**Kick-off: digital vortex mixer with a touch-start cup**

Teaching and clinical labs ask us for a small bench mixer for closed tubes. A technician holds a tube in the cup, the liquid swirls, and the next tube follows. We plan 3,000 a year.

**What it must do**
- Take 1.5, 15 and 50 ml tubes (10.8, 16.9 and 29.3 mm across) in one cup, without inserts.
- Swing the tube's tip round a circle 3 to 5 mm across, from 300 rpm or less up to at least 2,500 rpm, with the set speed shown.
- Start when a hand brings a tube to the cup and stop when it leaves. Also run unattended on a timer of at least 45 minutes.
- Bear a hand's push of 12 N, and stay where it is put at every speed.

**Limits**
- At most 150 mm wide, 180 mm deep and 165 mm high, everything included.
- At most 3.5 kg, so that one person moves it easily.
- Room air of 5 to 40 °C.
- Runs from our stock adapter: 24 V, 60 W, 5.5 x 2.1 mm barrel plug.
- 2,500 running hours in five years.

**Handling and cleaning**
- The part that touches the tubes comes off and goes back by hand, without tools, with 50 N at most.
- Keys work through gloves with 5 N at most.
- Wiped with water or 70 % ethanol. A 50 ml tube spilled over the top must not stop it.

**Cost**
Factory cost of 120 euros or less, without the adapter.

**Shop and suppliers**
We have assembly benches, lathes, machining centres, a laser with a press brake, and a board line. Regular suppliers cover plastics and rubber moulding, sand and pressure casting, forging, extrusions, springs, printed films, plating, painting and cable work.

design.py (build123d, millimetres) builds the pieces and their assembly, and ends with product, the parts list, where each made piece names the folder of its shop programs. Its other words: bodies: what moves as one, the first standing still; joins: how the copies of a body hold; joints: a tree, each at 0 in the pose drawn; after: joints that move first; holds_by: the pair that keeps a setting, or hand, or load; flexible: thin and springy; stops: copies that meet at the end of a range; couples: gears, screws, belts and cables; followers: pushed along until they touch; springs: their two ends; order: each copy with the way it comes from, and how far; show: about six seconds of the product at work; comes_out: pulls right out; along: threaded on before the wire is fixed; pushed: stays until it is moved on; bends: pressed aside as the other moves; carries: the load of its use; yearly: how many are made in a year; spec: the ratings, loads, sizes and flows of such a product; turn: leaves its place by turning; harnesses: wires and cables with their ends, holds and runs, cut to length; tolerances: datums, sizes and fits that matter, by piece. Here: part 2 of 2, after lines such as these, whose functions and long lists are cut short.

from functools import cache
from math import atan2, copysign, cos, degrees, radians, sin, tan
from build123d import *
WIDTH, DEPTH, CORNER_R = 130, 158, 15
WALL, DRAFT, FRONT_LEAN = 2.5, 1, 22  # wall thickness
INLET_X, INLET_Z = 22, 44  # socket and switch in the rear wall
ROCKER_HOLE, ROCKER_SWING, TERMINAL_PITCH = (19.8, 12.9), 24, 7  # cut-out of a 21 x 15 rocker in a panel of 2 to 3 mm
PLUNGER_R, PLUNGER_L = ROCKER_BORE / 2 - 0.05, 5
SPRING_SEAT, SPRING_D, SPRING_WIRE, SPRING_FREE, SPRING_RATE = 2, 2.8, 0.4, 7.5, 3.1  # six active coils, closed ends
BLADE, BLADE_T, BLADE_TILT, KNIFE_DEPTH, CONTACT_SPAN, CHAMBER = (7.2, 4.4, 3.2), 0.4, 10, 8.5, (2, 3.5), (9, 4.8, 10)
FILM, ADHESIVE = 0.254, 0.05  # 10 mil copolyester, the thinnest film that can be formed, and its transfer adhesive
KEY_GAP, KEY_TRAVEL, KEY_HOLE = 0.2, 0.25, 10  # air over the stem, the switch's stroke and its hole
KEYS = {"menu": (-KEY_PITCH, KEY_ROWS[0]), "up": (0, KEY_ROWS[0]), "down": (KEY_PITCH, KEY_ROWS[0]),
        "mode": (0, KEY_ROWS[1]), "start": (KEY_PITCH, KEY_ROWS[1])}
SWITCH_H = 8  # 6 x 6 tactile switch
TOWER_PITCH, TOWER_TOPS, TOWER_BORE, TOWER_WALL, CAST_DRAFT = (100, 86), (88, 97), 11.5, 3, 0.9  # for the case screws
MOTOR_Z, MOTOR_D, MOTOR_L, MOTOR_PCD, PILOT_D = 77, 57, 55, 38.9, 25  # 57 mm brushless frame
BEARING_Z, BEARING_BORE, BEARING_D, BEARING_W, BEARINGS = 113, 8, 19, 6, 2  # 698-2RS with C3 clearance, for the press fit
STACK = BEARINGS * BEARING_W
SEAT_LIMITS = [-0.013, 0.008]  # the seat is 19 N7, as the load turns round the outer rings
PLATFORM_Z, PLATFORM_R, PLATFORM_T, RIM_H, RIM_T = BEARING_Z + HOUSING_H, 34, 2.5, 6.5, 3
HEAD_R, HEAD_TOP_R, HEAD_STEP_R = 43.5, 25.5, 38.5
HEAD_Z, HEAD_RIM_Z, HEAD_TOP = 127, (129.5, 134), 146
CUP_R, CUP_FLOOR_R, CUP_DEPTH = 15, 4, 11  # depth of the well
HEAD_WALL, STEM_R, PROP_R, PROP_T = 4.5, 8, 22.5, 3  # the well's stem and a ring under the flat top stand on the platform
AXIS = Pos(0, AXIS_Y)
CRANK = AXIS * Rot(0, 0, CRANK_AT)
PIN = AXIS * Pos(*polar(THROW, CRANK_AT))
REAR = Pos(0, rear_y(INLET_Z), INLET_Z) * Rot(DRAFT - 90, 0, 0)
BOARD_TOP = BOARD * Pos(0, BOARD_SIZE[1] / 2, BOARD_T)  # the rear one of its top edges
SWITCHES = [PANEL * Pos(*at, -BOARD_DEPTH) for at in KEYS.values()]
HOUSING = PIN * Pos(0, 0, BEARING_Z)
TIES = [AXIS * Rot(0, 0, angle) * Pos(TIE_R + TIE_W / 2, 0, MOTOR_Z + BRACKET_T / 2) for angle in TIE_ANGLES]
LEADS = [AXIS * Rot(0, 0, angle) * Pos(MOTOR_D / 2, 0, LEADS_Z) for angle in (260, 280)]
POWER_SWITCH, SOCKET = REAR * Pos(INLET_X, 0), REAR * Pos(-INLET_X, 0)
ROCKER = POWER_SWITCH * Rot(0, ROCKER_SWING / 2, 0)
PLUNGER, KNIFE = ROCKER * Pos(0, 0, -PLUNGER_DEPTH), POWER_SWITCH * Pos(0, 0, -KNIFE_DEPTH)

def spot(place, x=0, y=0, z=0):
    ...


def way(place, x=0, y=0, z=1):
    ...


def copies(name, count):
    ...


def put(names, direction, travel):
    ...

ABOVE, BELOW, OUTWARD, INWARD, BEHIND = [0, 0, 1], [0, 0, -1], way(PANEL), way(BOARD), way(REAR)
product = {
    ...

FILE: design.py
    "joins": [
        *[[ring, "Bearing housing-1", "press"] for ring in copies("Bearing outer ring", BEARINGS)],
        ["Boot-1", "Boot ring-1", "overmould"],
        *[[screw, "Eccentric-1", "glue"] for screw in ("Set screw-1", "Pin screw-1")],
        *[[screw, "Counterweight-1", "glue"] for screw in copies("Weight screw", 2)],
        *[[screw, "Bearing housing-1", "glue"] for screw in copies("Retainer screw", 3) + copies("Platform screw", 3)],
        *[[screw, "Motor-1", "glue"] for screw in copies("Motor screw", 4)],
        *[[screw, "Base-1", "glue"] for screw in copies("Bracket screw", 3)],
        ["Window pane-1", "Shell-1", "glue"], ["Overlay-1", "Window pane-1", "glue"], ["Overlay-1", "Shell-1", "glue"], ["Sensor label-1", "Shell-1", "glue"],
        ["Infrared emitter-1", "Shell-1", "glue"], ["Infrared receiver-1", "Shell-1", "glue"],  # a ring of silicone seals each lens in its hole
        ["Power switch-1", "Shell-1", "snap"],
        *[[part, "Control board-1", "solder"] for part in ["Display-1", *copies("Key switch", 5)]],
        ["Infrared emitter-1", "Sensor board-1", "solder"], ["Infrared receiver-1", "Sensor board-1", "solder"],
    ],
    "joints": [
        {"name": "motor", "type": "hinge", "on": "frame", "moves": "crank", "at": spot(AXIS, z=MOTOR_Z), "axis": ABOVE},
        {"name": "orbit", "type": "hinge", "on": "crank", "moves": "platform", "at": spot(HOUSING, z=STACK / 2), "axis": ABOVE},
        {"name": "head", "type": "slide", "on": "platform", "moves": "head", "at": spot(PIN, z=PLATFORM_Z), "axis": ABOVE, "range": [0, 15], "comes_out": True, "holds_by": ["Cup head-1", "Platform-1"]},
        {"name": "power", "type": "hinge", "on": "frame", "moves": "rocker", "at": spot(POWER_SWITCH), "axis": way(REAR, 0, -1, 0), "range": [0, ROCKER_SWING], "holds_by": ["Rocker plunger-1", "Contact blade-1"]},
        {"name": "plunger", "type": "slide", "on": "rocker", "moves": "plunger", "at": spot(PLUNGER, z=-PLUNGER_R), "axis": way(PLUNGER), "range": [0, 0.6]},
        {"name": "contact", "type": "hinge", "on": "frame", "moves": "blade", "at": spot(KNIFE), "axis": way(REAR, 0, 1, 0), "range": [0, 2 * BLADE_TILT]},
        # The bought switch guides each key's stem, and its dome returns it
        *[{"name": key, "type": "slide", "on": "frame", "moves": f"{key} key", "at": spot(place, z=2.5), "axis": INWARD, "range": [0, KEY_TRAVEL]}
          for key, place in zip(KEYS, SWITCHES)],
    ],
    "stops": [*[{"joint": "power", "at": at, "between": ["Rocker-1", "Power switch-1"]} for at in (0, ROCKER_SWING)],
              *[{"joint": "contact", "at": at, "between": ["Contact blade-1", "Power switch-1"]} for at in (0, 2 * BLADE_TILT)]],
    "followers": [{"joint": "contact", "between": ["Contact blade-1", "Rocker-1"], "pushed": True},
                  {"joint": "plunger", "between": ["Rocker plunger-1", "Contact blade-1"], "toward": -1}],
    "springs": [{"copy": "Rocker spring-1", "from": ["rocker", spot(ROCKER, z=SPRING_SEAT)], "to": ["plunger", spot(PLUNGER)]}],
    # The boot keeps the housing from turning (13 N m a radian), so that it turns back on the pin once an orbit
    "couples": [{"follows": "orbit", "drive": "motor", "ratio": -1, "between": ["Bearing outer ring-1", "Bearing inner ring-1"]}],
    "bends": [["Cup head-1", "Platform-1"], ["Boot-1", "Bearing housing-1"]],
    "carries": [{"on": ["Cup head-1"], "newtons": 15}],
    "tolerances": {"Bearing housing": {"features": [{"at": [0, 0, STACK / 2], "size": SEAT_LIMITS}]}},
    "harnesses": [
        {"name": "Power", "after": "Socket nut-1",
         "ends": {"ctl": {"board": "Control board-1", "ref": "J1"},
                  "dc": {"on": "Power socket-1", "by": "solder", "at": spot(SOCKET, z=-13), "out": way(REAR, z=-1), "row": [1, 0, 0], "pitch": 4},
                  "sw": {"on": "Power switch-1", "by": "solder", "at": spot(POWER_SWITCH, y=-2.4, z=-15), "out": ABOVE, "row": [1, 0, 0], "pitch": TERMINAL_PITCH}},
         "holds": {"switch": {"by": "glue", "on": "Shell-1", "at": [12, 70.5, 68], "along": [-1, 0, 0]},
                   "socket": {"by": "glue", "on": "Shell-1", "at": [-INLET_X, 70.5, 66], "along": ABOVE},
                   "y": {"at": [-26, 67, 88], "along": [-0.5, -0.2, 0.8]},
                   "rear": {"tie": "Shell-1", "at": [5.5 - TOWER_PITCH[0] / 2, TOWER_PITCH[1] / 2, TOWER_TOPS[1] + 6], "along": [0, -0.75, 0.65]},
                   "front": {"tie": "Shell-1", "at": [4 - TOWER_PITCH[0] / 2, 4 - TOWER_PITCH[1] / 2, TOWER_TOPS[0] + 8], "along": [0.6, -0.6, -0.5]}},
         "runs": [["sw", 30, "switch", 48, "y", 40, "rear", 92, [-50, -15, 102], "front", 85, [-38, -41, 75], [-26, -40, 44], "ctl"], ["dc", 36, [-22, 57, 52], "socket", 24, "y"]],
         "wires": [["DC_IN", "dc.1", "sw.1", "AWG22 red", 2.5], ["VIN", "sw.2", "ctl.1", "AWG22 red", 2.5], ["GND", "dc.2", "ctl.2", "AWG22 black", 2.5]]},
        {"name": "Sensor", "after": "Socket nut-1",
         "ends": {"ctl": {"board": "Control board-1", "ref": "J4"}, "ir": {"board": "Sensor board-1", "ref": "J1"}},
         "runs": [["ctl", 45, "ir"]],
         "wires": [[net, f"ctl.{k + 1}", f"ir.{k + 1}", f"AWG28 {colour}", 0.03] for k, (net, colour) in enumerate((("+5V", "red"), ("IR_DRIVE", "white"), ("IR_SENSE", "yellow"), ("GND", "black")))]},
        {"name": "Motor phases", "after": "Bracket screw-1",
         "ends": {"motor": {"on": "Motor-1", "by": "lead", "at": spot(LEADS[0]), "out": way(LEADS[0], 1, 0, 0), "row": ABOVE, "pitch": 1.8}, "ctl": {"board": "Control board-1", "ref": "J2"}},
         "holds": {"ear": {"tie": "Motor bracket-1", "at": spot(TIES[0], 2.2), "along": way(TIES[0], 0, -1, 0)}},
         "runs": [["motor", 65, [-6, -28, 55], "ear"], {"via": ["ear", 130, [-28, -29, 62], [-18, -27, 28], "ctl"], "cover": "sleeve"}],
         "wires": [[net, f"motor.{k + 1}", f"ctl.{k + 1}", f"AWG22 {colour}", 2] for k, (net, colour) in enumerate(zip("UVW", ("yellow", "green", "blue")))]},
        {"name": "Hall sensors", "after": "Bracket screw-1",
         "ends": {"motor": {"on": "Motor-1", "by": "lead", "at": spot(LEADS[1]), "out": way(LEADS[1], 1, 0, 0), "row": ABOVE, "pitch": 1.2}, "ctl": {"board": "Control board-1", "ref": "J3"}},
         "holds": {"ear": {"tie": "Motor bracket-1", "at": spot(TIES[1], 2.2), "along": way(TIES[1], 0, 1, 0)}},
         "runs": [["motor", 65, [6, -28, 55], "ear"], {"via": ["ear", 130, [28, -29, 62], [18, -27, 28], "ctl"], "cover": "sleeve"}],
         "wires": [[net, f"motor.{k + 1}", f"ctl.{k + 1}", f"AWG26 {colour}", 0.02]
                   for k, (net, colour) in enumerate(zip(("+5V", "HALL1", "HALL2", "HALL3", "GND"), ("red", "yellow", "green", "blue", "black")))]},
    ],
    "spec": {
        # Volts and watts are those of the plug-in adapter
        "size": [WIDTH, None, HEAD_TOP], "grams": 3000, "volts": 24, "watts": 60, "rpm": 3000, "range_c": [5, 40], "wetted": [], "meets": ["water", "ethanol"],
        "loads": [{"on": "Cup head-1", "newtons": 15, "way": BELOW, "at": spot(PIN, z=HEAD_TOP - CUP_DEPTH)}],
        "acts": [
            {"act": "lift", "mate": "bench", "from": 0, "to": 50, "grip": "Shell-1", "at": [WIDTH / 2 - 2, 0, 70], "by": ["suction"],
             "curve": [[0, 0], [1, 28], [2, 75], [3, 28], [50, 28]], "source": "worked"},
            {"act": "push the head on", "joint": "head", "from": 15, "to": 0, "grip": "Cup head-1", "at": spot(PIN, PROP_R, 0, HEAD_TOP), "hold": "Base-1", "by": [["Cup head-1", "Platform-1"]],
             "curve": [[15, 0], [6.3, 0], [4, 24], [2.7, 32], [1.6, 13], [0.5, 18], [0, 26]], "source": "worked"},
            {"act": "plug in the adapter", "mate": "barrel plug 5.5 x 2.1", "from": 9, "to": 0, "grip": "Power socket-1", "at": spot(SOCKET, z=2), "hold": "Shell-1", "by": ["the socket's contact spring"],
             "curve": [[9, 0], [6, 8], [1, 5], [0, 12]], "source": "worked"},
            {"act": "switch on", "joint": "power", "from": ROCKER_SWING, "to": 0, "grip": "Rocker-1", "at": spot(POWER_SWITCH, 6.5, 0, 2.5), "hold": "Shell-1", "by": ["Rocker spring-1", ["Rocker plunger-1", "Contact blade-1"]],
             "curve": [[ROCKER_SWING, 4], [15, 3], [14, 0.3], [1, -1.2], [0, 2]], "source": "worked"},
            # The finger presses the film's pillow, which crosses the key gap before it moves the stem
            {"act": "key press", "joint": "start", "from": 0, "to": KEY_TRAVEL, "grip": "Key stem-5", "at": spot(SWITCHES[-1], z=SWITCH_H + KEY_GAP + FILM), "hold": "Base-1", "by": ["the bought switch's snap dome", "the film's pillow"],
             "curve": [[0, 1.6], [0.17, 3.3], [0.23, 3], [KEY_TRAVEL, 3.6]], "source": "worked"},
            {"act": "hold a tube in the cup", "mate": "tube 15", "from": 0, "to": CUP_DEPTH + 1, "grip": "Cup head-1", "at": spot(PIN, z=HEAD_TOP - CUP_DEPTH), "hold": "Base-1", "by": ["the cup's rubber floor"],
             "curve": [[0, 0], [CUP_DEPTH, 0], [CUP_DEPTH + 1, 12]], "source": "worked"},
            {"act": "pull the head off", "joint": "head", "from": 0, "to": 15, "grip": "Cup head-1", "at": spot(PIN, HEAD_R, 0, sum(HEAD_RIM_Z) / 2), "hold": "Shell-1", "by": [["Cup head-1", "Platform-1"]],
             "curve": [[0, 0], [0.2, 14], [1, 21], [2.3, 34], [3, 21], [4.5, 12], [5.5, 1], [15, 1]], "source": "worked"},
        ],
    },
    "order": [
        {"put": ["Base-1"]},
        {"group": "eccentric", "steps": [{"put": ["Eccentric-1"]}, put("Counterweight-1", ABOVE, 30), put("Trim weight-1", BELOW, 10), put(copies("Weight screw", 2), BELOW, 25)]},
        {"group": "boot", "steps": [{"put": ["Boot ring-1"]}, put("Boot-1", ABOVE, 10)]},
        {"group": "housing", "steps": [
            {"put": ["Bearing housing-1"]}, *[put(f"Bearing outer ring-{k}, Bearing inner ring-{k}", BELOW, 15) for k in range(BEARINGS, 0, -1)],
            put("@boot", BELOW, 10), put("Retainer-1", BELOW, 40), put(copies("Retainer screw", 3), BELOW, 45)]},
        {"group": "drive", "steps": [
            {"put": ["Motor-1", "Motor shaft-1"]}, put("Motor bracket-1", ABOVE, 30), put(copies("Motor screw", 4), ABOVE, 20),
            put("@eccentric", ABOVE, 35), put("Set screw-1", way(CRANK, 1, 0, 0), 25), put("@housing", ABOVE, 50), put("Pin washer-1", ABOVE, 20), put("Pin screw-1", ABOVE, 25)]},
        put("@drive", ABOVE, 80), put(copies("Bracket screw", 3), ABOVE, 50),
        {"group": "panel", "steps": [{"put": ["Control board-1"]}, put("Display-1", OUTWARD, 15),
                                     *[put(f"Key switch-{k + 1}, Key stem-{k + 1}", OUTWARD, 15) for k in range(len(KEYS))]]},
        {"group": "sensor", "steps": [{"put": ["Sensor board-1"]}, put("Infrared emitter-1, Infrared receiver-1", ABOVE, 10)]},
        {"group": "cover", "steps": [
            {"put": ["Shell-1"]}, put("@sensor", BELOW, 100), put(copies("Sensor screw", 2), BELOW, 20),
            {"put": ["@panel"], "turn": {"at": spot(BOARD_TOP), "axis": [1, 0, 0], "angle": FRONT_LEAN - 2}, "from": BELOW, "travel": 90}, put(copies("Board screw", 2), INWARD, 15),
            put("Power switch-1, Rocker-1, Rocker spring-1, Rocker plunger-1, Contact blade-1", BEHIND, 25), put("Power socket-1", BEHIND, 20), {"put": ["Socket nut-1"], "path": [[-12 * v for v in BEHIND], [0, 0, -30]]},
            put("Window pane-1", OUTWARD, 10), put("Overlay-1", OUTWARD, 10), put("Sensor label-1", ABOVE, 10)]},
        put("@cover", ABOVE, 110), put(copies("Case screw", 4), BELOW, 105),
        put(copies("Foot", 4), BELOW, 15), put(copies("Foot washer", 4), BELOW, 15), put(copies("Foot screw", 4), BELOW, 20),
        put("Platform-1", ABOVE, 10), put(copies("Platform screw", 3), ABOVE, 15), put("Cup head-1", ABOVE, 15),
    ],
    "show": [{"light": True, "seconds": 0.5}, {"move": {"start": KEY_TRAVEL}, "seconds": 0.3}, {"move": {"start": 0}, "seconds": 0.2},
             {"move": {"motor": 3600}, "seconds": 5, "steady": True}],
}
